**Background**

University laboratories and course suppliers want a six-legged walking robot to which they add their own sensors and programs. They drive it by cable from a computer, on tables and floors, often with students beside it. We sell it ready to fit out, about 300 a year. We are a small robot builder with our own assembly bench, machine shop and printers. We have regular suppliers for castings, mouldings, sheet work, rubber, electronics, motion parts and finishing.

**Goals**

- Carry 0.5 kg of the buyer's instruments on top, on a plate held by M3 screws.
- Walk in any direction and turn on the spot without dragging its feet.
- Reach at least 70 mm/s on a level floor with the payload.
- Step over loose objects 25 mm high, and keep at least 75 mm free under the body.
- Walk for 45 minutes on one charge.
- Take commands over USB.
- Let a bystander cut power to all drives with one switch. The robot may then sink to the floor, but must not damage itself.
- Charge from a common balance charger without being taken apart.
- Let the buyer replace any drive with hand tools.

**Constraints**

- Mass at most 2.6 kg with battery, without payload.
- While standing and walking on the spot, it must fit a 600 mm square.
- Dry rooms, 10 to 30 °C.
- Parts and work for one robot should cost no more than €1,300.

## Design

### What one middle foot carries

I allow 2.3 kg for the robot, so 2.8 kg with the payload, or 27.5 N. It walks on three feet at a time: two corner feet on one side and the middle foot on the other. The middle foot stands 186 mm from the centre line and the corner feet 131 mm. The middle foot therefore carries 27.5 × 131 / (131 + 186) = 11.4 N, more than any other.

### Where the feet stand

| Choice | Taken | Alternative | Why it loses |
|---|---|---|---|
| Joints in a leg | three | two | The foot follows an arc. On a 50 mm stride at 86 mm reach it scrubs 86 − √(86² − 25²) = 3.7 mm |
| Corner legs | splayed 45° | square to the body | At a stride's end the centre lies 40 mm inside the support triangle along the path, against 87 mm |
| Foot to swing axis | 86 mm middle, 100 mm corner | 150 mm | The lift joint then sees 11 N × 98 mm = 1.1 N m |
| Drives | plastic-geared bus servos | larger metal-geared servos | The extra price is paid 18 times, for torque that walking doesn't need |
| Frame | cut and bent sheet | moulded brackets | Four moulds at an assumed €5,000 add €67 to each of the first 300 robots |

The cost aim decides the last two rows.

The swing axes stand at (±120, ±60) and (0, ±100) mm. Each leg has 52 mm from swing to lift axis. With the lift drive level, the knee lies 64.5 mm further out and 14.5 mm lower, and the foot's tip 135 mm from the knee.

### Eighteen equal drives

The Dynamixel AX-12A gives 1.5 N m at stall on 12 V, so 1.39 N m on 11.1 V. Its maker allows a fifth of that for steady work, 0.28 N m. The middle leg needs this at mid-stride, and in its swing joint at a stride's end:

| Joint | Working | Torque |
|---|---|---|
| Swing | 2.8 kg × 0.69 m/s² / 3 feet × 86 mm | 0.06 N m |
| Lift | 11.4 N × 34 mm | 0.39 N m |
| Knee | 11.4 N × 32 mm | 0.36 N m |

The foot treads midway between lift and knee axes, so the two share the load. It is down for half of each cycle, which gives the lift joint 0.39 / √2 = 0.28 N m r.m.s. Counting acceleration and the legs' own weight, I estimate 0.25 N m r.m.s. and a peak of 0.41 N m. The margin on heat is thin.

A 1.2 s cycle covers two 50 mm strides, or 83 mm/s. On a plain arc 30 mm high, a foot would be past 25 mm for only the middle 28 mm of its stride. It therefore rises first, keeping its place over the floor, swings forward once it is 25 mm up, and comes down the same way.

The 30 mm rise takes 0.2 s and peaks at 236 mm/s. Over an effective 60 mm, that is 225°/s at the lift joint. The swing takes the foot 65 mm forward in 0.3 s and peaks at 338 mm/s, which over 86 mm is 225°/s too. Free speed is 327°/s, so a drive then still gives 1.39 × (1 − 225 / 327) = 0.43 N m, against about 0.1 N m for the lifted leg's weight.

### A second bearing opposite every horn

The middle leg bends its swing joint with 11.4 N × 90 mm = 1.0 N m at a stride's end. The servo's short output bearing shouldn't take that alone. Each joint's bracket therefore has two arms, one on the horn and one on an acetal bush on the servo's back. With the arms 44 mm apart, each takes 23 N.

A washer pressed into the servo fills the gap to the second arm, less 0.4 mm. The rigid bracket slides over it, and the bush goes in afterwards.

Both arms carry the horn's holes and the bush's bore, so left and right legs use the same pieces. The coxa is two equal brackets, crossed back to back.

### Body and lower leg

The body's two plates lie on the swing servos' lug faces, 32 mm apart, and take the 1.0 N m as about 30 N of pull and push. Notches, open outward, clear the servos' raised faces.

Two shin plates clamp each knee servo in the same way. The foot's ball lies 45° below that servo's long axis. On a straight shin the middle knee would stand at 116°, close to its 125° limit; cranked, it stands at 71°.

A rubber tip sits on the barbed tongue of an acetal carrier between the plates.

### A battery through the floor

Walking should take about 45 W, or 4 A. In 45 minutes that is 3 Ah, so I choose a 4.5 Ah pack of three cells. Between the plates, the 24 mm pack and its 1 mm pad would leave 7 mm above, too little for the pack's power lead, which leaves its top and rises about 13 mm in its bend. I hang the pack on a tray 10 mm under the bottom plate, rising through a window, which leaves 18.9 mm above it.

The tray gives the robot something to lie on too. The straps' laps reach 34 mm below the body's middle and the idler screws 26.5 mm, so the straps land first. Four pillars and the tray's four standoffs pass that load to the bottom plate.

### Leads, fuses and the stop

Each leg is one chain of three leads. The hip lead is tied at both ends of its free loop, and the knee lead to the fork. Four legs plug into the hub and two into the controller. Each has a resettable fuse that holds 1.5 A and opens by 3 A, the rating of the servos' contacts. A 20 A blade fuse guards the pack.

The rocker switch is good for 10 A, less than stalled drives can draw. It therefore breaks only the gate circuit of a power transistor on the hub. The controller has the robot lie down at 10.4 V, before the hub cuts off at 9.6 V.

### Materials and processes

| Pieces | Material | Process and what it asks |
|---|---|---|
| Body plates, shin plates | 5052-H32, 1.9 mm | laser, black anodised; no tools |
| Tray, coxa brackets, femur bases and forks | the same | laser and brake; inside radius 1.9 mm. The bases' lug holes lie near the bends, so they are drilled afterwards |
| Spacers, deck posts | 6061-T6 hexagon, 5.5 mm | sawn, faced, drilled, tapped |
| Foot carriers | acetal sheet, 4 mm | laser |
| Foot tips | natural rubber, 65 Shore A | compression moulded, stripped over the core's barbs |
| Idler bushes and washers | acetal | injection moulded with draft; 5,400 of each a year repay small moulds |
| Battery and stop pads | EPDM sheet | laser |
| Boards | FR4 | etched, soldered |

Servos, pack, USB converter, switch, fuse holder, grommets, straps and fasteners are bought.

### Assembly and service

Swing servos, spacers and tray standoffs go on the bottom plate. The top plate is wired on the bench with its boards, then closes the body. Coxae, femurs and shins follow outward, then the leg leads. The strapped battery comes up from below, and its power plug is mated last.

Both battery plugs hang outside the flanks for charging. Four screws free the tray. With its leg off and its plugs out, a swing servo slides outward once eight screws are removed.

### Check against the brief

- **0.5 kg payload:** to be tested. The estimated 0.25 N m r.m.s. is close to the lasting 0.28 N m, and peaks pass it.
- **M3 instrument plate:** not yet met. Four posts take its screws, but a closed plate will touch the rear leads, which arch to the posts' height. The 45 mm posts must grow, or these leads be held lower.
- **Any direction, turning on the spot:** to be tested. Three joints a leg allow it, but on a full sideways stride with the payload the middle knee needs 13.5 N × 56 mm = 0.76 N m, so sideways strides must be shorter.
- **70 mm/s:** 83 mm/s on paper; to be tested.
- **25 mm objects:** not yet met, and to be tested. Each foot is 25.6 mm up before it swings forward, and comes down only at the end; at 225°/s of 327°/s, the drives keep up 83 mm/s on paper. But 1° of give in a lift joint, at 34 mm, uses up the spare 0.6 mm, so the feet must rise higher than 30 mm, in a cycle that the drives' speed allows. The foot has no contact sensor, so it can still come down on an object; a way to sense this is needed too.
- **75 mm under the body:** met, with 98 mm under the straps and about 90 mm under the hip leads' loops.
- **45 minutes:** 3 of 4.5 Ah by estimate; to be tested.
- **USB:** met, by a converter wired to the drives' data line.
- **One switch:** not yet met, and to be tested. It cuts all drives, but lies near the left edge, where a wide instrument plate leaves about 40 mm to reach in. A transistor that fails closed would defeat it, and then the power plug on the left flank must be pulled. Before release the switch must move to where no instrument plate can cover it, and must also open a second transistor in series with the first. The switch's new mount and lead, and the second transistor's circuit and room on the hub, have to be worked out.
- **Sinking unharmed:** not yet met, and to be tested. There are no brakes, and the hip loops and the balance plug must lie aside: they hang about 42 and 37 mm below the body's middle, lower than the straps. Clips or ties that keep them from under the robot are still to be designed.
- **Charging in place, hand tools:** met. The pack's XT60 and JST XH plugs suit common balance chargers, and screws alone hold every drive. A new one needs its washer pressed in with a vice, and its address and limits set.
- **2.6 kg:** about 2.3 kg by estimate; to be weighed.
- **600 mm square:** met, at about 515 mm wide over the knees and 530 mm long at a stride's ends.
- **Dry rooms, 10 to 30 °C:** the unsealed servos suit dry rooms; their heating at 30 °C is to be tested.
- **€1,300:** not costed; parts and work must be priced before release. Plastic-geared servos, untooled sheet and pieces shared by left and right serve it.

One more weakness remains. The joints have no hard stops, only limits stored in the servos, and within these only the gait keeps the legs apart. A wrong setting or program can drive one leg into another. Hard stops need angles that leave every stride free but keep the legs apart, and edges that withstand a stalled drive's 1.39 N m; both have to be worked out.

The model doesn't have these changes yet: its switch still lies near the left edge and works a single transistor, its posts are 45 mm high, its feet rise 30 mm without sensing the floor, and it lacks hard stops at the joints and clips for the loops and the balance plug.

design.py (build123d, millimetres) builds the pieces and their assembly, and ends with product, the parts list, where each made piece names the folder of its shop programs. Its other words: bodies: what moves as one, the first standing still; joins: how the copies of a body hold; joints: a tree, each at 0 in the pose drawn; flexible: thin and springy; order: each copy with the way it comes from, and how far; show: about six seconds of the product at work; carries: the load of its use; yearly: how many are made in a year; spec: the ratings, loads, sizes and flows of such a product; drives: what moves each axis; tools: tool points with their payload; balances: it walks, flies, swims or balances; harnesses: wires and cables with their ends, holds and runs, cut to length. Part 1 of 2:

FILE: design.py
"""Six-legged walking robot: 18 bus servos in a frame of black anodised sheet. Forward is +x."""
import math
from collections import defaultdict

from build123d import *


# ---- Skeleton
BODY_Z = 132  # middle of the body above the floor
HIP_X, HIP_Y, MID_HIP_Y = 120, 60, 100
COXA = 52  # swing axis to lift axis
FEMUR, FEMUR_DROP = 64.5, 14.5  # lift axis to knee axis, along and across the lift servo
LEGS = {  # swing axis x and y, heading, side of the leg that the horns face
    "right front": (HIP_X, -HIP_Y, -45, 1), "right middle": (0, -MID_HIP_Y, -90, 1), "right rear": (-HIP_X, -HIP_Y, -135, 1),
    "left front": (HIP_X, HIP_Y, 45, -1), "left middle": (0, MID_HIP_Y, 90, -1), "left rear": (-HIP_X, HIP_Y, 135, -1),
}
STANCE = {  # swing angle, the foot's distance from the swing axis, its height above the floor
    "right front": (-30, 97, 35), "right middle": (16, 89, 0), "right rear": (11, 88, 0),
    "left front": (16, 100, 0), "left middle": (-8, 108, 0), "left rear": (-4, 100, 0),
}
RANGES = {"swing": (-75, 75), "lift": (-100, 100), "knee": (-45, 125)}  # from the servo's centre; soft limits, within which the gait keeps the legs apart
PAYLOAD = 0.5

# ---- Sheet and holes
PLATE_T = BRACKET_T = BEND_R = 1.9  # stock gauge
M2_CLEAR, M3_CLEAR = 2.3, 3.4
CLINCH_HOLE, CLINCH_SHANK, CLINCH_D, CLINCH_H = 3.45, 0.6, 5.6, 1.4  # PEM SMPS-M2 self-clinching nut
TIE_SLOT, TIE_PITCH = (4, 2), 6  # for a 2.5 mm cable tie

# ---- Supply
VOLTS, LEG_AMPS = 11.1, 0.7  # a leg's mean current while walking
LEG_HOLD, LEG_TRIP, MAIN_FUSE = 1.5, 3, 20  # amps: what a leg's resettable fuse holds and is sure to open at, and the blade fuse

# ---- Servo, Dynamixel AX-12A faces: output along z, case along x
CASE_NEAR, CASE_FAR, CASE_W = 11.5, 34, 24.6
LUG_Z, BOSS_Z, HORN_Z = 16, 19, 21  # lug face, raised face and horn face, from the middle
BOSS_W, BOSS_END = 20, 32.5
LUG_XS, LUG_Y = (6.5, 14.5, 22.5, 30.5), 13.5
END_LUG_X, END_LUG_Y = 36, 8
LUG_W, LUG_EDGE, LUG_H, LUG_WALL, LUG_HOLE = 6.8, 2.5, 5.5, 1.8, 2.2
POCKET_W, POCKET_H, LEDGE_GAP, LEDGE_H = 3.95, 1.7, 3, 0.7  # a lug's pocket grips its nut's flats, over two ledges
LABEL_X, LABEL_PANEL, LAMP_X, LAMP_WINDOW, PANEL_DEPTH = 22, (6, 16, 2.5), 26.5, (6, 6, 1), 0.4  # each panel: along, across, corner radius
CASE_SCREW = (-8.6, 9.4)
HORN_D, HORN_CIRCLE, HORN_T = 22, 16, 4.8
SHAFT_D, SHAFT_Z, HORN_SEAT_Z = 10, 8, 18.4
SOCKET_X, SOCKET_Y = 17.5, 5.2
SPOX = (4.1, 10.1, 4.6)  # Molex SPOX 5267 socket, three pins
SERVO_VOLTS, STALL_TORQUE, FREE_SPEED, LASTING = 12, 1.5, 354, 0.2  # the maker's figures; it gives a fifth of stall for steady work
SERVO_OUTPUT = {"rated": round(LASTING * STALL_TORQUE * VOLTS / SERVO_VOLTS, 2), "peak": round(STALL_TORQUE * VOLTS / SERVO_VOLTS, 2),
                "speed": round(FREE_SPEED * VOLTS / SERVO_VOLTS)}
M2_NUT, M3_NUT = (2, 4, 1.6), (3, 5.5, 2.4)  # ISO 4032: thread, across flats, height

# ---- Idler
BUSH_D, BUSH_PILOT, BUSH_BORE = 7.95, 0.7, 3.2
PILOT_D, PILOT_H, SPIGOT_D, BUSH_SEAT_D = 8, 1, 8.08, 8.1  # the washer's spigot is pressed into the servo's pilot, and its recess centres the bush
FLANGE_D, FLANGE_T, RECESS_D, RECESS_H = 13.5, 2.8, 6.2, 1.2
END_PLAY = 0.4
WASHER_T = HORN_Z - BOSS_Z - END_PLAY
BUSH_L = BUSH_PILOT + BRACKET_T + 2 * END_PLAY
PIVOT_D = 8.3  # runs on the bush

# ---- Brackets: back on x = 0, arms along x, pivot along z
BRACKET_W, HUB_R, ROOT_L = 24, 11, 6
FORK_X = 42  # lift axis to the fork's back
FORK_PIVOT, FORK_SHOULDER = (FEMUR - FORK_X, -FEMUR_DROP), 15
FORK_SLOT, FORK_SLOT_AT = (4.5, 9), Pos(15.5, -4.5) * Rot(0, 0, -40)
KNEE_LEAD_TIE, HIP_LEAD_TIE = Pos(13, 6), Pos(9.5, -9.5) * Rot(0, 0, -60)  # through that slot, and round the arm's upper and lower edge
BASE_PLAY = 0.3  # lets the bent base slide over the servo
BASE_L = FORK_X - BOSS_END - BASE_PLAY
BACK_PITCH = 16  # screws that join two brackets back to back
SPARE_PITCH = 28

# ---- Shin: knee axis at the origin, x along the knee servo
SHIN_TOP_X, SHIN_TOP_Y = 27.5, 16.5
SHIN_OUTLINE = [(SHIN_TOP_X, -SHIN_TOP_Y), (31, -SHIN_TOP_Y), (41, -22.5), (81.5, -84.5), (88.5, -80), (70, -3), (40, SHIN_TOP_Y), (SHIN_TOP_X, SHIN_TOP_Y)]
SHIN_WINDOWS = [[(44, -15.5), (59.5, -4.5), (44, 6.5)], [(49, -24), (72, -58), (77, -56), (66, -12.5)]]
SHIN_LUGS = [(x, s * y) for x, y in ((LUG_XS[3], LUG_Y), (END_LUG_X, END_LUG_Y)) for s in (1, -1)]
SHIN_SPACER, FOOT_AT, FOOT_ANGLE = (64.5, -5), (77.5, -70), 55
NOTCH_W, NOTCH_END = BOSS_W + 1, BOSS_END + 0.5

# ---- Foot: its screws at the origin, x toward the floor
CARRIER_T, CARRIER_TOP, CARRIER_SHOULDER, CARRIER_NECK = 4, -8, 16, 22
TAB_X, TAB_L, TAB_PLAY = 6, 4, 0.3
TONGUE_W, TONGUE_END, TONGUE_GRIP, SLIT_W = 6, 27, 0.4, 2.8
BARBS, BARB_PITCH, BARB_LAND, BARB_NECK = 3, 3, 0.5, 4.6
NUT_GRIP = 0.08  # the nuts are a push fit in their T-slots
FOOT_NUT_Y, FOOT_SLOT_Y = 11.5, 7
TIP_R, TIP_T, TIP_TOP, TIP_BALL = 5.5, 8, 12, 25.5

# ---- Body: origin in its middle
BODY_L, BODY_W, ARM_W, ARM_START, ARM_END, FLARE = 208, 96, 34, 11, 60, 13
BODY_LUGS = [(x, s * LUG_Y) for x in (LUG_XS[1], LUG_XS[3]) for s in (1, -1)]
DECK_Z = LUG_Z + PLATE_T
POST_FLATS, POST_END_D, POST_H = 5.5, 5.3, 45
STUD_L, TAP_L, DRILL_L = 16, 8, 11
POST_Y = 30
POSTS, TRAY_MIDDLE = ([(sx * x, sy * POST_Y) for sx in (1, -1) for sy in (1, -1)] for x in (78, 14))
TRAY, TRAY_DROP = (166, 70), 10  # hangs under the bottom plate
TRAY_THREAD_L, BATTERY_GAP = 6, 3
STOP_W, STOP_H, STOP_RELIEF, STOP_PLAY = 30, 14, 2, 0.6  # the tray's end stops rise through the bottom plate's window
GROMMET_HOLE, GROMMET_BORE, GROMMET_D, GROMMET_GROOVE, GROMMET_LIP = 16, 12, 21, 2, 2  # a bus plug passes the bore
END_WAY_X, END_WAY_Y = 90, 12  # each leg's lead passes the plates through its own grommets
LOWER_WAYS = {leg: (math.copysign(END_WAY_X, x), -side * END_WAY_Y) if x else (0, -side * BODY_W / 2) for leg, (x, _, _, side) in LEGS.items()}
UPPER_WAYS = {**LOWER_WAYS, "right middle": (60, -35), "power": (27, 37)}
TETHER_TIE_X, HIP_TIE = 43, (LUG_XS[2], 21)  # from a swing axis, along and across its servo
EAR_NECK, EAR_HEAD = (8, 4), (2.5, 7)
POWER_TIE = (0, 32)
SPARE_HOLES = [(70, y) for y in (-16, 0, 16)]  # for sensors and other extras
BATTERY = (140, 44, 24)
PAD_T, PAD_END = 1, 1
BAY_PLAY, STOP_PAD_T = 3, 1.5  # between the stop pads: packs run up to 2 over length, and the bends stray 0.5; the straps hold the pack
STOP_X = (BATTERY[0] + BAY_PLAY) / 2 + STOP_PAD_T
WINDOW = (2 * (STOP_X + PLATE_T + STOP_PLAY), BATTERY[1] + 2 * BATTERY_GAP)  # in the bottom plate
LEAD_NOTCH_X, LEAD_NOTCH_W, LEAD_NOTCH_DEPTH, LEAD_NOTCH_R = -59, 25, 12, 8  # beside the pack, each passes a lead and its plug: JST XH 4 on the right, XT60 on the left
GUARD_WALL, GUARD_LEG = 1, 2.5  # rubber U-section on the notches' edges
STRAP_X, STRAP_W, STRAP_T, STRAP_LAP = 38, 25, 1.2, 3
BOARD_T, BOARD_R, STANDOFF_H, BOARD_HOLE, BOARD_EDGE = 1.6, 3, 8, 3.2, 4
CONTROLLER, CONTROLLER_AT = (61, 61), (-42, 0)
HUB, HUB_AT = (64, 44), (30, 0)
HUB_SOCKETS = {"J1": (8, -9), "J2": (8, 2), "J3": (-7, -9), "J4": (-7, 2), "J5": (-22, 0.5), "J6": (-22, -8), "J9": (26.5, 9)}
HUB_TERMINALS = {"J7": (-6, 15.5), "J8": (-18, 16)}
CONTROLLER_SOCKETS, CONTROLLER_TERMINAL = {"J1": (-9, -13), "J2": (-9, 13), "J3": (-6, 0)}, (14, 24.5)
CONVERTER, CONVERTER_AT, CONVERTER_WALL = (48, 18, 14.5), (22, -39), 1.2
CONVERTER_SOCKET_X, USB_Z = -14, 7
BALANCE_AT, BALANCE_PLUG = (-84, -66, -33), (12.3, 5.7, 7.8)  # JST XH, four pins
SWITCH_AT, SWITCH_RIM, SWITCH_CUT, SWITCH_PANELS = (62, 36), (21, 15, 2), (19.2, 13), (0.8, 2.5)
SWITCH_DEPTH, SWITCH_TAB, SWITCH_TABS, SWITCH_TILT = 12.5, (0.8, 4.8, 7.5), (0, 7), 10
FUSE_AT, FUSE_HOLDER, FUSE_CAP, FUSE_LEAD_Y = (-36, 44), (24, 22, 11), 12, -5  # hangs under the top plate, cap outward
FUSE_EAR, FUSE_EAR_W, FUSE_EAR_T = (0, -17), 9, 2  # behind the base, in line with the pull on the cap

ON_FLOOR = (Align.CENTER, Align.CENTER, Align.MIN)
HANGING = (Align.CENTER, Align.CENTER, Align.MAX)
FROM_LEFT = (Align.MIN, Align.CENTER)
SWING_SERVOS = [Pos(x, y) * Rot(0, 0, heading + 180) for x, y, heading, _ in LEGS.values()]
HIP_TIES = {leg: case * Pos(HIP_TIE[0], LEGS[leg][3] * HIP_TIE[1]) * Rot(0, 0, LEGS[leg][3] * 90) for leg, case in zip(LEGS, SWING_SERVOS)}
TETHER_TIE = SWING_SERVOS[list(LEGS).index("right rear")] * Pos(TETHER_TIE_X, 0) * Rot(0, 0, 90)
LEAD_NOTCHES = [Pos(LEAD_NOTCH_X, s * WINDOW[1] / 2) * Rot(0, 0, s * 90) for s in (-1, 1)]
COXA_NUTS, COXA_SCREWS = [(0, s * BACK_PITCH / 2) for s in (1, -1)], [(s * BACK_PITCH / 2, 0) for s in (1, -1)]  # y and z on a bracket's back
BASE_NUTS = [(sy * BACK_PITCH / 2, sz * BACK_PITCH / 2) for sy in (1, -1) for sz in (1, -1)]


def board_holes(size, at=(0, 0)):
    return [(at[0] + sx * (size[0] / 2 - BOARD_EDGE), at[1] + sy * (size[1] / 2 - BOARD_EDGE)) for sx in (1, -1) for sy in (1, -1)]


# ======== Made pieces

def body_outline():
    """Both body plates: six forked arms that lie on the swing servos' lugs."""
    with BuildSketch() as outline:
        Rectangle(BODY_L, BODY_W)
        with Locations(*SWING_SERVOS), Locations((ARM_START, 0)):
            Rectangle(ARM_END - ARM_START, ARM_W, align=FROM_LEFT)
        with PolarLocations(BODY_W / 2, 2, start_angle=90):
            Polygon((0, -ARM_W / 2 - FLARE), (FLARE, -ARM_W / 2), (FLARE, ARM_W / 2), (0, ARM_W / 2 + FLARE), align=None)
        tips = [v for v in outline.vertices() if min(math.dist((v.X, v.Y), leg[:2]) for leg in LEGS.values()) < ARM_W]
        roots = [v for v in outline.vertices() if v not in tips]
        fillet(roots, 12)
        fillet(tips, 3)
        with Locations(*SWING_SERVOS):
            RectangleRounded(2 * NOTCH_END, NOTCH_W, 1.5, mode=Mode.SUBTRACT)
            with Locations(*BODY_LUGS):
                Circle(M2_CLEAR / 2, mode=Mode.SUBTRACT)
        with Locations(*POSTS):
            Circle(M3_CLEAR / 2, mode=Mode.SUBTRACT)
    return outline.sketch


def make_top_plate():
    outline = body_outline()
    with BuildPart() as plate:
        extrude(outline, PLATE_T)
        with BuildSketch():
            with Locations(*UPPER_WAYS.values()):
                Circle(GROMMET_HOLE / 2)
            with Locations(TETHER_TIE, POWER_TIE), GridLocations(0, TIE_PITCH, 1, 2):
                RectangleRounded(*TIE_SLOT, 0.5)
            with Locations(SWITCH_AT):
                Rectangle(SWITCH_CUT[0] + 0.2, SWITCH_CUT[1])  # the switch's cut-out for panels over 1.5 thick
            with Locations(*board_holes(CONTROLLER, CONTROLLER_AT), *board_holes(HUB, HUB_AT), *SPARE_HOLES, Pos(*FUSE_AT) * Pos(*FUSE_EAR)):
                Circle(M3_CLEAR / 2)
        extrude(amount=PLATE_T, mode=Mode.SUBTRACT)
    return plate.part


def lead_notch(wider=0):
    """A notch in the window's side, along x from its mouth."""
    with BuildSketch() as notch:
        Rectangle(LEAD_NOTCH_DEPTH + wider, LEAD_NOTCH_W + 2 * wider, align=FROM_LEFT)
        fillet(notch.vertices().group_by(Axis.X)[-1], LEAD_NOTCH_R + wider)
    return notch.sketch


def make_bottom_plate():
    outline, notch = body_outline(), lead_notch()
    with BuildPart() as plate:
        extrude(outline, PLATE_T)
        with BuildSketch():  # a T-shaped ear behind each arm takes the hip lead's tie
            with Locations(*HIP_TIES.values()), Locations((TIE_SLOT[0] / 2, 0)):
                Rectangle(*EAR_NECK, align=(Align.MAX, Align.CENTER))
                RectangleRounded(*EAR_HEAD, 1, align=FROM_LEFT)
        extrude(amount=PLATE_T)
        with BuildSketch():
            with Locations(*LOWER_WAYS.values()):
                Circle(GROMMET_HOLE / 2)
            RectangleRounded(*WINDOW, BATTERY_GAP)
            with Locations(*LEAD_NOTCHES):
                add(notch)
        extrude(amount=PLATE_T, mode=Mode.SUBTRACT)
    return plate.part


def make_battery_tray():
    bend_x = STOP_X - BEND_R
    with BuildPart() as tray:
        with BuildSketch():
            RectangleRounded(*TRAY, 5)
            with Locations(*POSTS, *TRAY_MIDDLE):
                Circle(M3_CLEAR / 2, mode=Mode.SUBTRACT)
            with GridLocations(2 * STRAP_X, BATTERY[1] + STRAP_T, 2, 2):
                SlotOverall(STRAP_W + 4, 4, mode=Mode.SUBTRACT)
            with PolarLocations(bend_x, 2):  # each end stop is cut free between two reliefs
                Rectangle(2 * STOP_H, STOP_W + STOP_RELIEF, align=FROM_LEFT, mode=Mode.SUBTRACT)
                with Locations((STOP_H - STOP_RELIEF, 0)), GridLocations(0, STOP_W + STOP_RELIEF, 1, 2):
                    SlotOverall(2 * STOP_H, STOP_RELIEF, mode=Mode.SUBTRACT)
        extrude(amount=PLATE_T)
        with BuildSketch(Plane.XZ) as stop:
            Polygon((bend_x - 1, 0), (STOP_X + PLATE_T, 0), (STOP_X + PLATE_T, PLATE_T + STOP_H), (STOP_X, PLATE_T + STOP_H),
                    (STOP_X, PLATE_T), (bend_x - 1, PLATE_T), align=None)
            fillet(stop.vertices().sort_by_distance((STOP_X + PLATE_T, 0))[0], BEND_R + PLATE_T)
            fillet(stop.vertices().sort_by_distance((STOP_X, PLATE_T))[0], BEND_R)
            mirror(about=Plane.YZ)
        extrude(amount=STOP_W / 2, both=True)
        fillet(tray.edges().filter_by(Axis.X).group_by(Axis.Z)[-1], 2)
    return tray.part


def channel(inside, length):
    """Section of a bent U, seen along its bends."""
    with BuildSketch(Plane.XZ) as section:
        Rectangle(length, inside + 2 * BRACKET_T, align=FROM_LEFT)
        fillet(section.vertices().group_by(Axis.X)[0], BEND_R + BRACKET_T)
        with Locations((BRACKET_T, 0)):
            RectangleRounded(2 * length, inside, BEND_R, align=FROM_LEFT, mode=Mode.SUBTRACT)
    return section.sketch


def tangent(point, centre, side):
    """Where a straight edge from point runs into the hub round centre."""
    angle = math.atan2(point[1] - centre[1], point[0] - centre[0]) + side * math.acos(HUB_R / math.dist(point, centre))
    return centre[0] + HUB_R * math.cos(angle), centre[1] + HUB_R * math.sin(angle)


def arm_outline(pivot, shoulder):
    """Both arms of a bracket have the horn pattern and the idler bore, so that it serves left and right."""
    upper, lower = (shoulder, BRACKET_W / 2), (ROOT_L, -BRACKET_W / 2)
    start, end = tangent(lower, pivot, 1), tangent(upper, pivot, -1)
    with BuildSketch() as arm:
        with BuildLine():
            Polyline(end, upper, (0, BRACKET_W / 2), (0, -BRACKET_W / 2), lower, start)
            ThreePointArc(start, (pivot[0] + HUB_R, pivot[1]), end)
        make_face()
        with Locations(pivot):
            Circle(PIVOT_D / 2, mode=Mode.SUBTRACT)
            with PolarLocations(HORN_CIRCLE / 2, 4):  # AX-12A horn: four M2 on 16
                Circle(M2_CLEAR / 2, mode=Mode.SUBTRACT)
    return arm.sketch


def make_coxa_bracket():
    section, arm = channel(2 * HORN_Z, COXA), arm_outline((COXA / 2, 0), ROOT_L)
    with BuildPart() as bracket:
        extrude(section, COXA, both=True)
        extrude(arm, COXA, both=True, mode=Mode.INTERSECT)
        with BuildSketch(Plane.YZ):
            Circle(PIVOT_D / 2)
            with Locations(*COXA_NUTS):  # crossed, each bracket's nuts meet the other's screw holes
                Circle(CLINCH_HOLE / 2)
            with Locations(*COXA_SCREWS, *GridLocations(BACK_PITCH, SPARE_PITCH, 2, 2).local_locations):
                Circle(M2_CLEAR / 2)
        extrude(amount=BRACKET_T, mode=Mode.SUBTRACT)
    return bracket.part


def make_femur_fork():
    section, arm = channel(2 * HORN_Z, FEMUR), arm_outline(FORK_PIVOT, FORK_SHOULDER)
    with BuildPart() as fork:
        extrude(section, FEMUR, both=True)
        extrude(arm, FEMUR, both=True, mode=Mode.INTERSECT)
        with BuildSketch():
            with Locations(FORK_SLOT_AT):
                RectangleRounded(*FORK_SLOT, 0.5)
        extrude(amount=FEMUR, both=True, mode=Mode.SUBTRACT)
        with BuildSketch(Plane.YZ):
            with GridLocations(BACK_PITCH, BACK_PITCH / 2, 2, 3):
                Circle(M2_CLEAR / 2)
        extrude(amount=BRACKET_T, mode=Mode.SUBTRACT)
    return fork.part


def make_femur_base():
    section = channel(2 * LUG_Z + BASE_PLAY, BASE_L)
    with BuildPart() as base:
        extrude(section, BRACKET_W / 2, both=True)
        fillet(base.edges().filter_by(Axis.Z).group_by(Axis.X)[-1], 2)
        with Locations((FORK_X - END_LUG_X, END_LUG_Y), (FORK_X - END_LUG_X, -END_LUG_Y)):  # AX-12A end lugs
            Hole(M2_CLEAR / 2)
        with BuildSketch(Plane.YZ):
            with Locations(*BASE_NUTS):
                Circle(CLINCH_HOLE / 2)
        extrude(amount=BRACKET_T, mode=Mode.SUBTRACT)
    return base.part


def make_shin_plate():
    with BuildPart() as plate:
        with BuildSketch() as outline:
            Polygon(*SHIN_OUTLINE, align=None)
            fillet(outline.vertices(), 2)
            RectangleRounded(2 * NOTCH_END, NOTCH_W, 1.5, mode=Mode.SUBTRACT)
        extrude(amount=PLATE_T)
        with BuildSketch() as openings:
            for window in SHIN_WINDOWS:
                Polygon(*window, align=None)
            fillet(openings.vertices(), 1.5)
            with Locations(*SHIN_LUGS):  # AX-12A side and end lugs
                Circle(M2_CLEAR / 2)
            with Locations(SHIN_SPACER, FOOT_AT):
                Circle(M3_CLEAR / 2)
            with Locations(Pos(*FOOT_AT) * Rot(0, 0, -FOOT_ANGLE)), GridLocations(2 * TAB_X, 0, 2, 1):
                Rectangle(TAB_L + TAB_PLAY, CARRIER_T + TAB_PLAY)
        extrude(amount=PLATE_T, mode=Mode.SUBTRACT)
    return plate.part


def tongue_outline(grip=0):
    """The barbed tongue that runs 15 mm into the rubber tip; with grip, the tip's narrower socket"""
    edge = [(TIP_TOP - 1, (TONGUE_W - grip) / 2), (TONGUE_END - (BARBS + 1) * BARB_PITCH, (TONGUE_W - grip) / 2)]
    for n in range(BARBS, 0, -1):
        x = TONGUE_END - n * BARB_PITCH
        edge += [(x, (BARB_NECK - grip) / 2), (x, TONGUE_W / 2), (x + BARB_LAND, TONGUE_W / 2)]
    with BuildSketch() as tongue:
        Polygon((TIP_TOP - 1, 0), (TONGUE_END, 0), (TONGUE_END, BARB_NECK / 2), *edge[::-1], align=None)
        mirror(about=Plane.XZ)
    return tongue.sketch


def make_foot_carrier():
    _, flats, height = M3_NUT
    tongue = tongue_outline()
    with BuildPart() as carrier:
        with BuildSketch():
            Polygon((CARRIER_TOP, 0), (CARRIER_NECK, 0), (CARRIER_NECK, TIP_R + 1), (CARRIER_SHOULDER, LUG_Z), (CARRIER_TOP, LUG_Z), align=None)
            with Locations((0, FOOT_SLOT_Y)):  # T-slot for the screw and its nut
                Rectangle(M3_CLEAR, LUG_Z, align=(Align.CENTER, Align.MIN), mode=Mode.SUBTRACT)
            with Locations((0, FOOT_NUT_Y)):
                Rectangle(flats - NUT_GRIP, height + TAB_PLAY, align=(Align.CENTER, Align.MAX), mode=Mode.SUBTRACT)
            mirror(about=Plane.XZ)
            with Locations((TIP_TOP - 0.5, 0)):  # the tip's walls slide into a slit each side of the tongue
                RectangleRounded(TONGUE_END, TONGUE_W + 2 * SLIT_W, 1.5, align=FROM_LEFT, mode=Mode.SUBTRACT)
            add(tongue)
            with GridLocations(2 * TAB_X, 0, 2, 1):
                RectangleRounded(TAB_L, 2 * DECK_Z, 0.5)
            with Locations((TAB_X, 0)):
                Circle(M3_CLEAR / 2, mode=Mode.SUBTRACT)
        extrude(amount=CARRIER_T / 2, both=True)
        fillet(carrier.edges().filter_by(Axis.Z).sort_by_distance((TIP_TOP, 0, 0))[:2], 0.5)
    return carrier.part


def make_foot_tip():
    socket = tongue_outline(TONGUE_GRIP)
    with BuildPart() as tip:
        with BuildSketch():
            with BuildLine():
                Polyline((TIP_BALL, TIP_R), (TIP_TOP + 1, TIP_R), (TIP_TOP, TIP_R - 1), (TIP_TOP, 0), (TIP_BALL + TIP_R, 0))
                CenterArc((TIP_BALL, 0), TIP_R, 0, 90)
            make_face()
        revolve(axis=Axis.X)
        Box(4 * TIP_BALL, 4 * TIP_R, TIP_T, mode=Mode.INTERSECT)
        extrude(socket, CARRIER_T / 2, both=True, mode=Mode.SUBTRACT)  # a closed sleeve: side loads bear on the tongue, not on its barbs
    return tip.part


def make_idler_bush():
    taper, top = 0.05, BUSH_L + FLANGE_T
    with BuildPart() as bush:
        with BuildSketch(Plane.XZ) as section:
            Polygon((BUSH_BORE / 2, 0), (BUSH_D / 2 - 0.35, 0), (BUSH_D / 2 - taper, 0.3), (BUSH_D / 2, BUSH_L), (FLANGE_D / 2, BUSH_L), (FLANGE_D / 2 - taper, top),
                    (RECESS_D / 2 + taper, top), (RECESS_D / 2, top - RECESS_H), (BUSH_BORE / 2 + 2 * taper, top - RECESS_H), align=None)
            fillet(section.vertices().group_by(Axis.Y)[-1].sort_by(Axis.X)[-1], 1.5)
            fillet(section.vertices().sort_by_distance((BUSH_D / 2, BUSH_L))[0], 0.5)
            fillet(section.vertices().sort_by_distance((RECESS_D / 2, top - RECESS_H))[0], 0.25)
        revolve(axis=Axis.Z)
    return bush.part


def make_idler_washer():
    taper, lead, floor = 0.05, 0.3, WASHER_T - BUSH_PILOT
    with BuildPart() as washer:
        with BuildSketch(Plane.XZ) as section:  # the bevel on its rim leads the bracket's arm over it
            Polygon((BUSH_BORE / 2, -PILOT_H), (SPIGOT_D / 2 - lead, -PILOT_H), (SPIGOT_D / 2, lead - PILOT_H), (SPIGOT_D / 2, 0), (FLANGE_D / 2, 0),
                    (FLANGE_D / 2 - taper, WASHER_T - 0.5), (FLANGE_D / 2 - 1, WASHER_T), (BUSH_SEAT_D / 2 + taper, WASHER_T), (BUSH_SEAT_D / 2, floor),
                    (BUSH_BORE / 2 + taper, floor), align=None)
            fillet([section.vertices().sort_by_distance(corner)[0] for corner in ((SPIGOT_D / 2, 0), (BUSH_SEAT_D / 2, floor))], 0.25)
        revolve(axis=Axis.Z)
    return washer.part


def tapped_hole(z, way):
    """Half section of a blind M3 hole from height z, with its lead-in, core hole and drill point."""
    steps = [(0, 0), (1.75, 0), (1.5, 0.25), (1.5, TAP_L), (1.25, TAP_L), (1.25, DRILL_L), (0, DRILL_L + 0.75)]
    with BuildSketch(Plane.XZ) as section:
        Polygon(*[(r, z + way * depth) for r, depth in steps[::way]], align=None)
    return section.sketch


def hexagon_pillar(start, end):
    """Hexagon bar, tapped M3 at both ends, with its corners turned off there."""
    holes = [tapped_hole(start, 1), tapped_hole(end, -1)]
    with BuildPart() as pillar:
        with Locations((0, 0, start)):
            Cylinder(POST_END_D / 2 + 1, end - start, align=ON_FLOOR)
        chamfer(pillar.edges().filter_by(GeomType.CIRCLE), 1)
        with BuildSketch(Plane.XY.offset(start)):
            RegularPolygon(POST_FLATS / 2, 6, major_radius=False)
        extrude(amount=end - start, mode=Mode.INTERSECT)
        for hole in holes:
            revolve(hole, Axis.Z, mode=Mode.SUBTRACT)
    return pillar.part


def make_spacer():
    return hexagon_pillar(-LUG_Z, LUG_Z)


def make_deck_post():
    return hexagon_pillar(0, POST_H)


def make_battery_pad():
    with BuildPart() as pad:  # keeps the soft pack off the metal
        with BuildSketch():
            RectangleRounded(BATTERY[0] + 2 * PAD_END, BATTERY[1], PAD_END)
        extrude(amount=PAD_T)
    return pad.part


def make_stop_pad():
    with BuildPart() as pad:  # faces an end stop, should the pack slip in its straps
        with BuildSketch():
            RectangleRounded(STOP_H - STOP_RELIEF, STOP_W, 2)
        extrude(amount=STOP_PAD_T)
    return pad.part


def bare_board(size):
    with BuildPart() as board:
        with BuildSketch():
            RectangleRounded(*size, BOARD_R)
            with Locations(*board_holes(size)):
                Circle(BOARD_HOLE / 2, mode=Mode.SUBTRACT)
        extrude(amount=BOARD_T)
    return board.part


def make_controller_board():
    return bare_board(CONTROLLER)


def make_hub_board():
    return bare_board(HUB)


# ======== Bought pieces

SIDE_LUGS = [Pos(x, s * LUG_Y) * Rot(0, 0, s * 90) for x in LUG_XS for s in (1, -1)]
END_LUGS = [Pos(END_LUG_X, s * END_LUG_Y) for s in (1, -1)]


def make_servo_case():
    """Holds the motor, the 254:1 spur train, the potentiometer and the driver board."""
    with BuildPart() as case:
        with BuildSketch() as core:
            with Locations((-CASE_NEAR, 0)):
                Rectangle(CASE_NEAR + CASE_FAR, CASE_W, align=FROM_LEFT)
            fillet(core.vertices().group_by(Axis.X)[0], 3)
            fillet(core.vertices().group_by(Axis.X)[-1], 0.8)
        extrude(amount=LUG_Z)
        with BuildSketch(Plane.XY.offset(LUG_Z - LUG_H - 1)):  # seam between the case's sections
            add(core.sketch)
            offset(amount=-0.3, mode=Mode.SUBTRACT)
        extrude(amount=0.4, mode=Mode.SUBTRACT)
        with BuildSketch(Plane.XY.offset(LUG_Z)):
            with Locations(*SIDE_LUGS, *END_LUGS), Locations((LUG_EDGE, 0)):
                RectangleRounded(LUG_W, LUG_W, 1.2, align=(Align.MAX, Align.CENTER))
        extrude(amount=-LUG_H)
        top = LUG_Z - LUG_WALL
        for width, depth in ((POCKET_W, POCKET_H), (LEDGE_GAP, LEDGE_H), (POCKET_W, LUG_H - LUG_WALL - POCKET_H - LEDGE_H)):
            with BuildSketch(Plane.XY.offset(top)):  # nut pockets, open to the side
                with Locations(*SIDE_LUGS, *END_LUGS):
                    RegularPolygon(width / 2, 6, major_radius=False)
                    Rectangle(LUG_W, width, align=FROM_LEFT)
            extrude(amount=-depth, mode=Mode.SUBTRACT)
            top -= depth
        with BuildSketch(Plane.XY.offset(LUG_Z)):
            with Locations(*SIDE_LUGS, *END_LUGS):
                Circle(LUG_HOLE / 2)
        extrude(amount=-LUG_WALL, mode=Mode.SUBTRACT)
        with BuildSketch(Plane.XY.offset(LUG_Z)):  # raised face
            Circle(BOSS_W / 2)
            with Locations((-2, 0)):
                RectangleRounded(BOSS_END + 2, BOSS_W, 2, align=FROM_LEFT)
        extrude(amount=BOSS_Z - LUG_Z)
        chamfer(case.edges().group_by(Axis.Z)[-1], 0.8)
        with BuildSketch(Plane.XY.offset(LUG_Z)):  # sunk cross heads of the case screws
            with Locations(CASE_SCREW, (CASE_SCREW[0], -CASE_SCREW[1])):
                Circle(2)
                Circle(1.6, mode=Mode.SUBTRACT)
                Rectangle(2, 0.5)
                Rectangle(0.5, 2)
        extrude(amount=-1, mode=Mode.SUBTRACT)
        mirror(about=Plane.XY)
        with Locations((0, 0, LUG_Z)):
            Cylinder(HORN_D / 2 + 0.4, HORN_T, align=ON_FLOOR, mode=Mode.SUBTRACT)
            Cylinder(SHAFT_D / 2 + 0.03, LUG_Z - SHAFT_Z, align=HANGING, mode=Mode.SUBTRACT)
        with Locations((SOCKET_X, 0, -LUG_Z)):  # two bus sockets in a trough
            Box(SPOX[0] + 3, CASE_W, BOSS_Z - LUG_Z, align=HANGING, mode=Mode.SUBTRACT)
            with GridLocations(0, 2 * SOCKET_Y, 1, 2):
                Box(*SPOX, align=ON_FLOOR, mode=Mode.SUBTRACT)
        with Locations((0, 0, -BOSS_Z)):  # pilot and M3 thread for the idler
            Cylinder(PILOT_D / 2, PILOT_H, align=ON_FLOOR, mode=Mode.SUBTRACT)
            Cone(PILOT_D / 2 + 0.25, PILOT_D / 2, 0.25, align=ON_FLOOR, mode=Mode.SUBTRACT)
            Cylinder(1.5, PILOT_H + TAP_L, align=ON_FLOOR, mode=Mode.SUBTRACT)
        for x, z, size in ((LABEL_X, BOSS_Z, LABEL_PANEL), (LAMP_X, -BOSS_Z, LAMP_WINDOW)):  # sunk label panel, and the lamp's window behind
            with BuildSketch(Plane((x, 0, z))):
                RectangleRounded(*size)
            extrude(amount=PANEL_DEPTH, both=True, mode=Mode.SUBTRACT)
        with Locations(Pos(CASE_FAR, 0) * Rot(0, 90, 0)):  # mounting boss in the end
            Cylinder(4, 1.5, align=ON_FLOOR)
            Cylinder(1.5, 8, mode=Mode.SUBTRACT)
    return case.part


def make_servo_horn():
    with BuildPart() as horn:
        with Locations((0, 0, HORN_Z)):
            Cylinder(HORN_D / 2, HORN_T, align=HANGING)
            chamfer(horn.edges().group_by(Axis.Z)[-1], 0.5)
            Cylinder(SHAFT_D / 2, HORN_Z - SHAFT_Z, align=HANGING)
            CounterBoreHole(1.5, RECESS_D / 2, HORN_Z - HORN_SEAT_Z, HORN_Z - SHAFT_Z - 1)
            with PolarLocations(HORN_CIRCLE / 2, 4):
                Hole(1)
    return horn.part


def make_servo_centre_screw():
    with BuildPart() as screw:
        Cylinder(2.8, 2.4, align=ON_FLOOR)
        fillet(screw.edges().group_by(Axis.Z)[-1], 1)
        Cylinder(1.5, TAP_L, align=HANGING)
        with BuildSketch(Plane.XY.offset(2.4)):
            Rectangle(3, 0.7)
            Rectangle(0.7, 3)
        extrude(amount=-1.5, mode=Mode.SUBTRACT)
    return screw.part


def make_cap_screw(d, length):
    head, key = {2: (3.8, 1.5), 3: (5.5, 2.5)}[d]  # ISO 4762
    with BuildPart() as screw:
        Cylinder(head / 2, d, align=ON_FLOOR)
        Cylinder(d / 2, length, align=HANGING)
        chamfer(screw.edges().group_by(Axis.Z)[-1], d / 10)
        with BuildSketch(Plane.XY.offset(d)):
            RegularPolygon(key / 2, 6, major_radius=False)
        extrude(amount=-0.55 * d, mode=Mode.SUBTRACT)
    return screw.part


def make_button_screw(length):
    with BuildPart() as screw:  # ISO 7380, M3
        with BuildSketch(Plane.XZ):
            with BuildLine():
                Polyline((1.25, 1.65), (0, 1.65), (0, -length), (1.5, -length), (1.5, 0), (2.85, 0), (2.85, 0.25))
                RadiusArc((2.85, 0.25), (1.25, 1.65), -3.2)
            make_face()
        revolve(axis=Axis.Z)
        with BuildSketch(Plane.XY.offset(1.65)):
            RegularPolygon(1, 6, major_radius=False)
        extrude(amount=-1, mode=Mode.SUBTRACT)
    return screw.part


def make_post_stud():
    with BuildPart() as stud:  # ISO 4026, M3
        Cylinder(1.5, STUD_L, align=HANGING)
        chamfer(stud.edges().group_by(Axis.Z)[0], 0.35)
        with BuildSketch():
            RegularPolygon(0.75, 6, major_radius=False)
        extrude(amount=-2, mode=Mode.SUBTRACT)
    return stud.part


def make_tray_standoff():
    with BuildPart() as standoff:
        with BuildSketch():
            RegularPolygon(POST_FLATS / 2, 6, major_radius=False)
        extrude(amount=TRAY_DROP)
        Cylinder(1.5, TRAY_THREAD_L, align=HANGING)
        chamfer(standoff.edges().group_by(Axis.Z)[0], 0.3)
        with Locations((0, 0, TRAY_DROP)):
            Cylinder(1.5, TRAY_THREAD_L, align=HANGING, mode=Mode.SUBTRACT)
    return standoff.part


def make_nut(d, flats, height):
    with BuildPart() as nut:
        with BuildSketch():
            RegularPolygon(flats / 2, 6, major_radius=False)
            Circle(d / 2, mode=Mode.SUBTRACT)
        extrude(amount=height)
    return nut.part


def make_clinch_nut():
    with BuildPart() as nut:
        Cylinder(CLINCH_D / 2, CLINCH_H, align=ON_FLOOR)
        Cylinder(CLINCH_HOLE / 2, CLINCH_SHANK, align=HANGING)
        Hole(1)
    return nut.part


def make_battery():
    length, width, height = BATTERY
    with BuildPart() as pack:
        with BuildSketch(Plane.YZ):  # three pouch cells in shrink wrap
            with Locations((0, height / 2)):
                Rectangle(width - 2, height - 2)
                with GridLocations(0, height / 3, 1, 3):
                    RectangleRounded(width, height / 3, 2)
        extrude(amount=length / 2, both=True)
        with BuildSketch(Plane.XZ):  # the wrap rounds its ends
            RectangleRounded(length, height, 3, align=(Align.CENTER, Align.MIN))
        extrude(amount=width, both=True, mode=Mode.INTERSECT)
    return pack.part


def make_battery_strap():
    width, height = BATTERY[1], BATTERY[2] + PAD_T
    with BuildPart() as strap:
        with BuildSketch(Plane.YZ):
            with Locations((0, (height - PLATE_T) / 2)):
                RectangleRounded(width + 2 * STRAP_T, height + PLATE_T + 2 * STRAP_T, 1.4 + STRAP_T)
                RectangleRounded(width, height + PLATE_T, 1.4, mode=Mode.SUBTRACT)
            with Locations((0, -PLATE_T)):  # the ends lap under the tray, lower than its screw heads: the body rests on them
                RectangleRounded(width - 4, STRAP_T + STRAP_LAP, STRAP_T, align=(Align.CENTER, Align.MAX))
        extrude(amount=STRAP_W / 2, both=True)
    return strap.part


def make_balance_plug():
    with BuildPart() as plug:
        Box(*BALANCE_PLUG)
        with Locations((0, 0, -BALANCE_PLUG[2] / 2)), GridLocations(2.5, 0, 4, 1):
            Box(1.2, 1.2, 8, mode=Mode.SUBTRACT)
        with Locations((0, -BALANCE_PLUG[1] / 2, -1.5)):  # polarising ribs stand each side of this
            Box(6.5, 2, BALANCE_PLUG[2], mode=Mode.SUBTRACT)
    return plug.part


def make_converter_case():
    length, width, height = CONVERTER
    with BuildPart() as case:
        Box(*CONVERTER, align=ON_FLOOR)
        fillet(case.edges().filter_by(Axis.Z), 3)
        fillet(case.edges().group_by(Axis.Z)[-1], 1.5)
        with BuildSketch(Plane.XY.offset(CONVERTER_WALL)):
            RectangleRounded(length - 2 * CONVERTER_WALL, width - 2 * CONVERTER_WALL, 2)
        extrude(amount=height - 2 * CONVERTER_WALL, mode=Mode.SUBTRACT)
        with BuildSketch(Plane.XY.offset(height / 2)):  # seam between the shells
            Rectangle(length, width)
            RectangleRounded(length - 0.6, width - 0.6, 2.7, mode=Mode.SUBTRACT)
        extrude(amount=0.5, mode=Mode.SUBTRACT)
        with Locations((CONVERTER_SOCKET_X, 0, height), (-CONVERTER_SOCKET_X, 0, height)):
            Box(*SPOX, align=HANGING, mode=Mode.SUBTRACT)
        with Locations((-length / 2, 0, USB_Z)):  # micro USB
            Box(12, 7.6, 2.6, mode=Mode.SUBTRACT)
    return case.part


def make_converter_board():
    length, width, height = CONVERTER
    face = USB_Z - 1.6
    with BuildPart() as board:
        with BuildSketch(Plane.XY.offset(face)):
            RectangleRounded(length - 2 * CONVERTER_WALL, width - 2 * CONVERTER_WALL, 2)
        extrude(amount=-BOARD_T)
        with Locations((0, 0, face)):
            Box(6, 6, 1, align=ON_FLOOR)
            with GridLocations(2 * CONVERTER_SOCKET_X, 0, 2, 1):
                Box(SPOX[0] + 2, SPOX[1] + 2, height - CONVERTER_WALL - face, align=ON_FLOOR)
        with Locations((CONVERTER_SOCKET_X, 0, height), (-CONVERTER_SOCKET_X, 0, height)):
            Box(*SPOX, align=HANGING, mode=Mode.SUBTRACT)
    return board.part


def make_switch_housing():
    (length, width), (thinnest, thickest) = SWITCH_CUT, SWITCH_PANELS
    with BuildPart() as housing:
        Box(*SWITCH_RIM, align=ON_FLOOR)
        fillet(housing.edges().filter_by(Axis.Z), 1)
        chamfer(housing.edges().group_by(Axis.Z)[-1], 0.5)
        Box(length - 0.3, width - 0.3, SWITCH_DEPTH, align=HANGING)
        with BuildSketch(Plane.XZ):  # snap wedges, whose slopes take every panel thickness
            Polygon((length / 2 - 0.2, -8.1), (length / 2 + 0.55, -thickest - 0.4), (length / 2 - 0.2, -thinnest), align=None)
            mirror(about=Plane.YZ)
        extrude(amount=2.85, both=True)
        with Locations((0, 0, SWITCH_RIM[2])):
            Box(length - 2.3, width - 1.7, 6.6, align=HANGING, mode=Mode.SUBTRACT)
        with Locations(Pos(0, 0, SWITCH_RIM[2] / 2) * Rot(90, 0, 0)):
            Cylinder(0.65, width - 0.8, mode=Mode.SUBTRACT)
        with Locations(*[(x, 0, -SWITCH_DEPTH) for x in SWITCH_TABS]):
            Box(*SWITCH_TAB, align=HANGING)
            with Locations(Pos(0, 0, -4.5) * Rot(0, 90, 0)):
                Cylinder(0.7, 2, mode=Mode.SUBTRACT)
    return housing.part


def make_switch_rocker():
    reach, width = SWITCH_CUT[0] / 2 - 1.3, SWITCH_CUT[1]
    top, slope = SWITCH_RIM[2] / 2 + 0.3, math.tan(math.radians(SWITCH_TILT))
    on, off = (Plane(Pos(s * 0.55 * reach, 0, top + 0.55 * reach * slope) * Rot(0, -s * SWITCH_TILT, 0)) for s in (1, -1))
    with BuildPart() as level:
        with BuildSketch(Plane.XZ):
            Circle(reach)
            Polygon((0, top), (reach, top + reach * slope), (reach, -2), (-reach, -2), (-reach, top + reach * slope), align=None, mode=Mode.INTERSECT)
        extrude(amount=width / 2 - 1, both=True)
        Cylinder(0.6, width - 0.9, rotation=(90, 0, 0))
        with BuildSketch(on):
            Rectangle(reach * 0.4, 0.6)
        extrude(amount=-0.2, mode=Mode.SUBTRACT)
        with BuildSketch(off):
            Circle(reach * 0.2)
            Circle(reach * 0.2 - 0.5, mode=Mode.SUBTRACT)
        extrude(amount=-0.2, mode=Mode.SUBTRACT)
    with BuildPart() as rocker:
        with Locations(Pos(0, 0, SWITCH_RIM[2] / 2) * Rot(0, -SWITCH_TILT, 0)):
            add(level.part)
    return rocker.part


def make_fuse_holder():
    length, width, height = FUSE_HOLDER
    with BuildPart() as holder:
        Box(*FUSE_HOLDER, align=HANGING)
        fillet(holder.edges().filter_by(Axis.Y), 2)
        with BuildSketch(Plane.XZ.offset(FUSE_CAP - width / 2)):  # the cap pulls off toward +y; ear and leads are on the base
            with Locations((0, -height / 2)):
                Rectangle(length, height)
                RectangleRounded(length - 1, height - 1, 1.5, mode=Mode.SUBTRACT)
        extrude(amount=0.5, mode=Mode.SUBTRACT)
        with BuildSketch():
            with Locations(FUSE_EAR):
                Circle(FUSE_EAR_W / 2)
                Rectangle(FUSE_EAR_W, FUSE_EAR_W, align=(Align.CENTER, Align.MIN))
                Circle(M3_CLEAR / 2, mode=Mode.SUBTRACT)
        extrude(amount=-FUSE_EAR_T)
    return holder.part


def make_grommet():
    with BuildPart() as grommet:
        with Locations((0, 0, GROMMET_GROOVE / 2)):
            Cylinder(GROMMET_D / 2, GROMMET_LIP, align=ON_FLOOR)
        fillet(grommet.edges().filter_by(GeomType.CIRCLE), 0.4 * GROMMET_LIP)
        Cylinder(GROMMET_HOLE / 2, GROMMET_GROOVE / 2, align=ON_FLOOR)
        Hole(GROMMET_BORE / 2)
        fillet(grommet.edges().group_by(Axis.Z)[-1].sort_by(SortBy.RADIUS)[0], 0.2 * GROMMET_LIP)
        mirror(about=Plane.XY)
    return grommet.part


def make_edge_guard():
    outside, edge, inside = lead_notch(GUARD_LEG), lead_notch(), lead_notch(-GUARD_WALL)
    with BuildPart() as guard:  # a length of edge trim, bent as it lies in its notch
        extrude(outside, PLATE_T / 2 + GUARD_WALL)
        extrude(inside, PLATE_T / 2 + GUARD_WALL, mode=Mode.SUBTRACT)
        fillet(guard.edges().group_by(Axis.Z)[-1].filter_by_position(Axis.X, GUARD_WALL, 2 * LEAD_NOTCH_DEPTH), 0.8 * GUARD_WALL)
        with BuildSketch():
            add(outside)
            add(edge, mode=Mode.SUBTRACT)
        extrude(amount=PLATE_T / 2, mode=Mode.SUBTRACT)
        mirror(about=Plane.XY)
    return guard.part


# ======== Kinematics

BALL = (Pos(*FOOT_AT) * Rot(0, 0, -FOOT_ANGLE) * Pos(TIP_BALL, 0)).position  # centre of the foot's ball, from the knee


def joint_angles(swing, reach, height):
    """The servo angles, from centre, that put a foot there."""
    out, up = reach - COXA, height + TIP_R - BODY_Z
    thigh, shin, span = math.hypot(FEMUR, FEMUR_DROP), BALL.length, math.hypot(out, up)
    crank = math.atan2(FEMUR_DROP, FEMUR)
    lift = math.atan2(up, out) + math.acos((thigh**2 + span**2 - shin**2) / (2 * thigh * span)) + crank
    knee = math.acos((span**2 - thigh**2 - shin**2) / (2 * thigh * shin)) + crank + math.atan2(BALL.Y, BALL.X)
    return {"swing": swing, "lift": math.degrees(lift), "knee": math.degrees(knee)}


def point(frame, *at):
    return [round(v, 3) for v in (frame * Pos(*at)).position]


def way(frame, *along):
    return [round(v, 6) for v in (frame * Pos(*along)).position - frame.position]


# ======== Where each copy sits, what it moves with, and the order of assembly

BODY, DECK, FLIP = Pos(0, 0, BODY_Z), Pos(0, 0, BODY_Z + DECK_Z), Rot(180, 0, 0)
places, bodies, where = defaultdict(list), defaultdict(list, body=[]), {}
joints, drives, joins, servo_of, fork_of = [], [], [], {}, {}


def copy(piece, place, body):
    places[piece].append(place)
    name = f"{piece}-{len(places[piece])}"
    bodies[body].append(name)
    where[name] = place
    return name


def put(piece, spots, body, along=(0, 0, 1), travel=15):
    """One step: copies of a piece, which come in from the same side."""
    return {"put": [copy(piece, spot, body) for spot in spots], "from": way(spots[0], *along), "travel": travel}


def put_group(name, steps, direction, travel):
    return [{"group": name, "steps": steps}, {"put": ["@" + name], "from": direction, "travel": travel}]


def servo(leg, joint, case, case_body, horn, horn_body):
    """Two steps: the servo, and the idler washer that is pressed into its back."""
    unit = [copy("Servo case", case, case_body), copy("Servo horn", horn, horn_body), copy("Servo centre screw", horn * Pos(0, 0, HORN_SEAT_Z), horn_body)]
    servo_of[leg, joint] = unit[0]
    drives.append({"joint": f"{leg} {joint}", "by": unit[:2], **SERVO_OUTPUT, "brake": False})
    washer = put("Idler washer", [case * FLIP * Pos(0, 0, BOSS_Z)], case_body)
    joins.append([*washer["put"], unit[0], "press"])
    return [{"put": unit}, washer]


def lug_nuts(case, lugs, body):
    """Nuts are pushed into the lug pockets of both faces from the side, and stay there."""
    seats = [case * lug for lug in SIDE_LUGS + END_LUGS if (lug.position.X, lug.position.Y) in lugs]
    return [put("Nut M2", [seat * face * Pos(0, 0, LUG_WALL - LUG_Z) for face in (Pos(), FLIP)], body, (1, 0, 0), 6) for seat in seats]


def lug_screws(faces, lugs, sheet, body):
    return put("Frame screw", [face * Pos(x, y, LUG_Z + sheet) for face in faces for x, y in lugs], body)


def inside_back(bracket, holes):
    return [where[bracket] * Pos(BRACKET_T, y, z) * Rot(0, 90, 0) for y, z in holes]


def with_nuts(bracket, holes, body):
    """Two steps: an anodised bracket, and the nuts that are clinched into its back."""
    nuts = put("Clinch nut", inside_back(bracket, holes), body, travel=40)
    joins.extend([nut, bracket, "press"] for nut in nuts["put"])
    return [{"put": [bracket]}, nuts]


def back_screws(bracket, holes, body):
    """Screws that hold a bracket back to back with another."""
    return put("Frame screw", inside_back(bracket, holes), body, travel=40)


def close_joint(case, case_body, horn, horn_body):
    """One arm is screwed to the horn; the other turns on the idler bush."""
    seat = case * FLIP * Pos(0, 0, BOSS_Z + WASHER_T - BUSH_PILOT)
    return [put("Frame screw", [horn * spot * Pos(0, 0, HORN_Z + BRACKET_T) for spot in PolarLocations(HORN_CIRCLE / 2, 4)], horn_body),
            put("Idler bush", [seat], case_body),
            put("Idler screw", [seat * Pos(0, 0, BUSH_L + FLANGE_T - RECESS_H)], case_body)]

def build_leg(leg, swing_case):
    """Returns the steps that prepare the swing servo, and those that build the leg onto it."""
    x, y, heading, side = LEGS[leg]
    angle = joint_angles(*STANCE[leg])
    hip, thigh, shin = f"{leg} coxa", f"{leg} femur", f"{leg} tibia"
    forward, upright = Rot(-90 * side, 0, 0), Rot(90, 0, 0)
    coxa = BODY * Pos(x, y) * Rot(0, 0, heading + angle["swing"])
    femur = coxa * Pos(COXA, 0) * Rot(0, -angle["lift"], 0)
    knee = femur * Pos(FEMUR, 0, -FEMUR_DROP)
    tibia = knee * Rot(0, angle["knee"], 0)
    foot = tibia * Pos(FOOT_AT[0], 0, FOOT_AT[1]) * Rot(0, FOOT_ANGLE, 0)
    sides = {"swing": (swing_case, "body", coxa, hip),
             "lift": (femur * forward, thigh, coxa * Pos(COXA, 0) * forward, hip),
             "knee": (tibia * forward, shin, knee * forward, thigh)}
    for joint, on, moves, frame, axis in (("swing", "body", hip, coxa, (0, 0, 1)), ("lift", hip, thigh, femur, (0, -1, 0)), ("knee", thigh, shin, tibia, (0, 1, 0))):
        joints.append({"name": f"{leg} {joint}", "type": "hinge", "on": on, "moves": moves, "at": point(frame, 0, 0, 0), "axis": way(frame, *axis),
                       "range": [round(end - angle[joint], 1) for end in RANGES[joint]]})

    swing_steps = [*servo(leg, "swing", *sides["swing"]), *lug_nuts(swing_case, BODY_LUGS, "body")]

    cross = coxa * Pos(COXA / 2, 0)
    inner, outer = copy("Coxa bracket", cross * Rot(0, 0, 180), hip), copy("Coxa bracket", cross * upright, hip)
    coxa_steps = [*with_nuts(inner, COXA_NUTS, hip),
                  *put_group(f"{leg} outer bracket", with_nuts(outer, COXA_NUTS, hip), way(coxa, 1, 0, 0), 15),
                  *[back_screws(bracket, COXA_SCREWS, hip) for bracket in (outer, inner)]]

    back, end_lugs = femur * Pos(FORK_X, 0) * upright, SHIN_LUGS[2:]
    fork = fork_of[leg] = copy("Femur fork", back, thigh)
    fork_steps = [*with_nuts(copy("Femur base", back * Rot(0, 0, 180), thigh), BASE_NUTS, thigh),
                  {"put": [fork], "from": way(femur, 1, 0, 0), "travel": 15},
                  back_screws(fork, BASE_NUTS, thigh)]
    femur_steps = [*servo(leg, "lift", *sides["lift"]),
                   *lug_nuts(femur * forward, end_lugs, thigh),
                   *put_group(f"{leg} fork", fork_steps, way(femur, 1, 0, 0), 20),
                   *[lug_screws([femur * upright * face], end_lugs, BRACKET_T + BASE_PLAY / 2, thigh) for face in (Pos(), FLIP)]]

    carrier = copy("Foot carrier", foot, shin)
    foot_steps = [{"put": [carrier]},
                  put("Foot tip", [foot], shin, (1, 0, 0), 20),
                  put("Nut M3", [foot * upright * face * Pos(0, 0, -FOOT_NUT_Y) * Rot(0, 0, 90) for face in (Pos(), FLIP)], shin, (1, 0, 0), 10)]
    joins.append([foot_steps[1]["put"][0], carrier, "snap"])
    flat = tibia * upright
    near, far = (lambda at, z: flat * Pos(*at, z)), (lambda at, z: flat * Pos(*at, -z) * FLIP)
    tibia_steps = [*servo(leg, "knee", *sides["knee"]),
                   *lug_nuts(tibia * forward, SHIN_LUGS, shin),
                   put("Shin plate", [flat * Pos(0, 0, -DECK_Z)], shin, (0, 0, -1)),
                   lug_screws([flat * FLIP], SHIN_LUGS, PLATE_T, shin),
                   put("Spacer", [near(SHIN_SPACER, 0)], shin, travel=40),
                   put("Spacer screw", [far(SHIN_SPACER, DECK_Z)], shin),
                   *put_group(f"{leg} foot", foot_steps, way(flat, 0, 0, 1), 40),
                   put("Foot screw", [far(FOOT_AT, DECK_Z)], shin),
                   put("Shin plate", [flat * Pos(0, 0, LUG_Z)], shin),
                   lug_screws([flat], SHIN_LUGS, PLATE_T, shin),
                   put("Spacer screw", [near(SHIN_SPACER, DECK_Z)], shin),
                   put("Foot screw", [near(FOOT_AT, DECK_Z)], shin)]

    return put_group(f"{leg} swing servo", swing_steps, [0, 0, 1], 50), [
        *put_group(hip, coxa_steps, way(coxa, 1, 0, 0), 40), *close_joint(*sides["swing"]),
        *put_group(thigh, femur_steps, way(coxa, 1, 0, 0), 40), *close_joint(*sides["lift"]),
        *put_group(shin, tibia_steps, way(femur, 1, 0, 0), 40), *close_joint(*sides["knee"])]


swing_cases = [BODY * spot for spot in SWING_SERVOS]
leg_steps = [build_leg(leg, case) for leg, case in zip(LEGS, swing_cases)]
standoffs = [DECK * Pos(*at) for at in board_holes(CONTROLLER, CONTROLLER_AT) + board_holes(HUB, HUB_AT)]
hangers = [BODY * Pos(*at, -DECK_Z) * FLIP for at in POSTS]
SWITCH, MODULE, BELLY = DECK * Pos(*SWITCH_AT), DECK * Pos(*CONVERTER_AT), BODY * Pos(0, 0, -DECK_Z - TRAY_DROP)
PACK = BELLY * Pos(0, 0, PAD_T)
ROCKER = SWITCH * Pos(0, 0, SWITCH_RIM[2] / 2)
FUSE = BODY * Pos(*FUSE_AT, LUG_Z)

deck_steps = [
    {"put": [copy("Top plate", BODY * Pos(0, 0, LUG_Z), "body")]},
    put("Grommet", [DECK * Pos(*at, -PLATE_T / 2) for at in UPPER_WAYS.values()], "body"),
    put("Fuse holder", [FUSE], "body", (0, 0, -1)),
    put("Spacer screw", [FUSE * Pos(*FUSE_EAR, PLATE_T)], "body"),
    put("Nut M3", [FUSE * Pos(*FUSE_EAR, -FUSE_EAR_T) * FLIP], "body"),
    put("Board standoff", standoffs, "body"),
    put("Board screw", [spot * FLIP * Pos(0, 0, PLATE_T) for spot in standoffs], "body"),
    put("Controller board", [DECK * Pos(*CONTROLLER_AT, STANDOFF_H)], "body"),
    put("Hub board", [DECK * Pos(*HUB_AT, STANDOFF_H)], "body"),
    put("Board screw", [spot * Pos(0, 0, STANDOFF_H + BOARD_T) for spot in standoffs], "body"),
    {"put": [copy("Switch housing", SWITCH, "body"), copy("Switch rocker", ROCKER * Rot(0, 2 * SWITCH_TILT, 0) * Pos(0, 0, -SWITCH_RIM[2] / 2), "rocker")], "from": [0, 0, 1], "travel": 30},
    {"put": [copy("Converter case", MODULE, "body"), copy("Converter board", MODULE, "body")], "from": [0, 0, 1], "travel": 20},
]
tray_steps = [
    {"put": [copy("Battery tray", BELLY * Pos(0, 0, -PLATE_T), "body")]},
    put("Tray pillar", [BELLY * Pos(*at) for at in TRAY_MIDDLE], "body"),  # these come away with the tray, and bear on the bottom plate when the body lies down
    put("Tray screw", [BELLY * Pos(*at, -PLATE_T) * FLIP for at in TRAY_MIDDLE], "body"),
    put("Battery pad", [BELLY], "body"),
    *[put("Stop pad", [BELLY * Rot(0, 0, end) * Pos(STOP_X, 0, (STOP_H + STOP_RELIEF) / 2) * Rot(0, -90, 0)], "body") for end in (0, 180)],
    {"put": [copy("Battery", PACK, "body"), copy("Balance plug", BODY * Pos(*BALANCE_AT), "body")], "from": [0, 0, 1], "travel": 15},  # the pack comes with its leads; the plug hangs on its four wires
    {"put": [copy("Battery strap", BELLY * Pos(s * STRAP_X, 0), "body") for s in (1, -1)], "in_place": "threaded"},
]
order = [
    {"put": [copy("Bottom plate", BODY * Pos(0, 0, -DECK_Z), "body")]},
    put("Grommet", [BODY * Pos(*at, PLATE_T / 2 - DECK_Z) for at in LOWER_WAYS.values()], "body"),
    *[step for steps, _ in leg_steps for step in steps],
    lug_screws([case * FLIP for case in swing_cases], BODY_LUGS, PLATE_T, "body"),
    put("Spacer", [BODY * Pos(*at) for at in POSTS], "body", travel=40),
    put("Tray standoff", hangers, "body"),
    *[put("Edge guard", [BODY * notch * Pos(0, 0, PLATE_T / 2 - DECK_Z)], "body", (-1, 0, 0), 20) for notch in LEAD_NOTCHES],
    *put_group("deck", deck_steps, [0, 0, 1], 45),
    lug_screws(swing_cases, BODY_LUGS, PLATE_T, "body"),
    put("Post stud", [DECK * Pos(*at, (STUD_L - PLATE_T) / 2) for at in POSTS], "body"),
    put("Deck post", [DECK * Pos(*at) for at in POSTS], "body"),
    *[step for _, steps in leg_steps for step in steps],
    # The plugs are led out of the flanks, and the leads ride up in the notches. Both plugs hang outside, so the pack is charged in place; four screws free it with its tray
    *put_group("tray", tray_steps, [0, 0, -1], 40),
    put("Tray screw", [spot * Pos(0, 0, TRAY_DROP + PLATE_T) for spot in hangers], "body"),
]
joins += [
    ["Switch housing-1", "Top plate-1", "snap"],
    *[[f"Grommet-{n}", "Top plate-1" if spot.position.Z > BODY_Z else "Bottom plate-1", "snap"] for n, spot in enumerate(places["Grommet"], 1)],
    ["Converter case-1", "Top plate-1", "glue"],  # double-sided tape, which peels off
    ["Battery pad-1", "Battery tray-1", "glue"],  # the pad's own adhesive back
    *[[f"Stop pad-{n}", "Battery tray-1", "glue"] for n in (1, 2)],  # self-adhesive too
    *[[f"Edge guard-{n}", "Bottom plate-1", "glue"] for n in (1, 2)],  # the trim's adhesive lining
    *[[f"Battery strap-{n}", held, "tie"] for n in (1, 2) for held in ("Battery-1", "Battery tray-1")],  # shut by hook and loop
]
joints.append({"name": "power switch", "type": "hinge", "on": "body", "moves": "rocker", "at": point(ROCKER, 0, 0, 0), "axis": [0, 1, 0],
               "range": [-2 * SWITCH_TILT, 0], "holds_by": ["Switch rocker-1", "Switch housing-1"]})
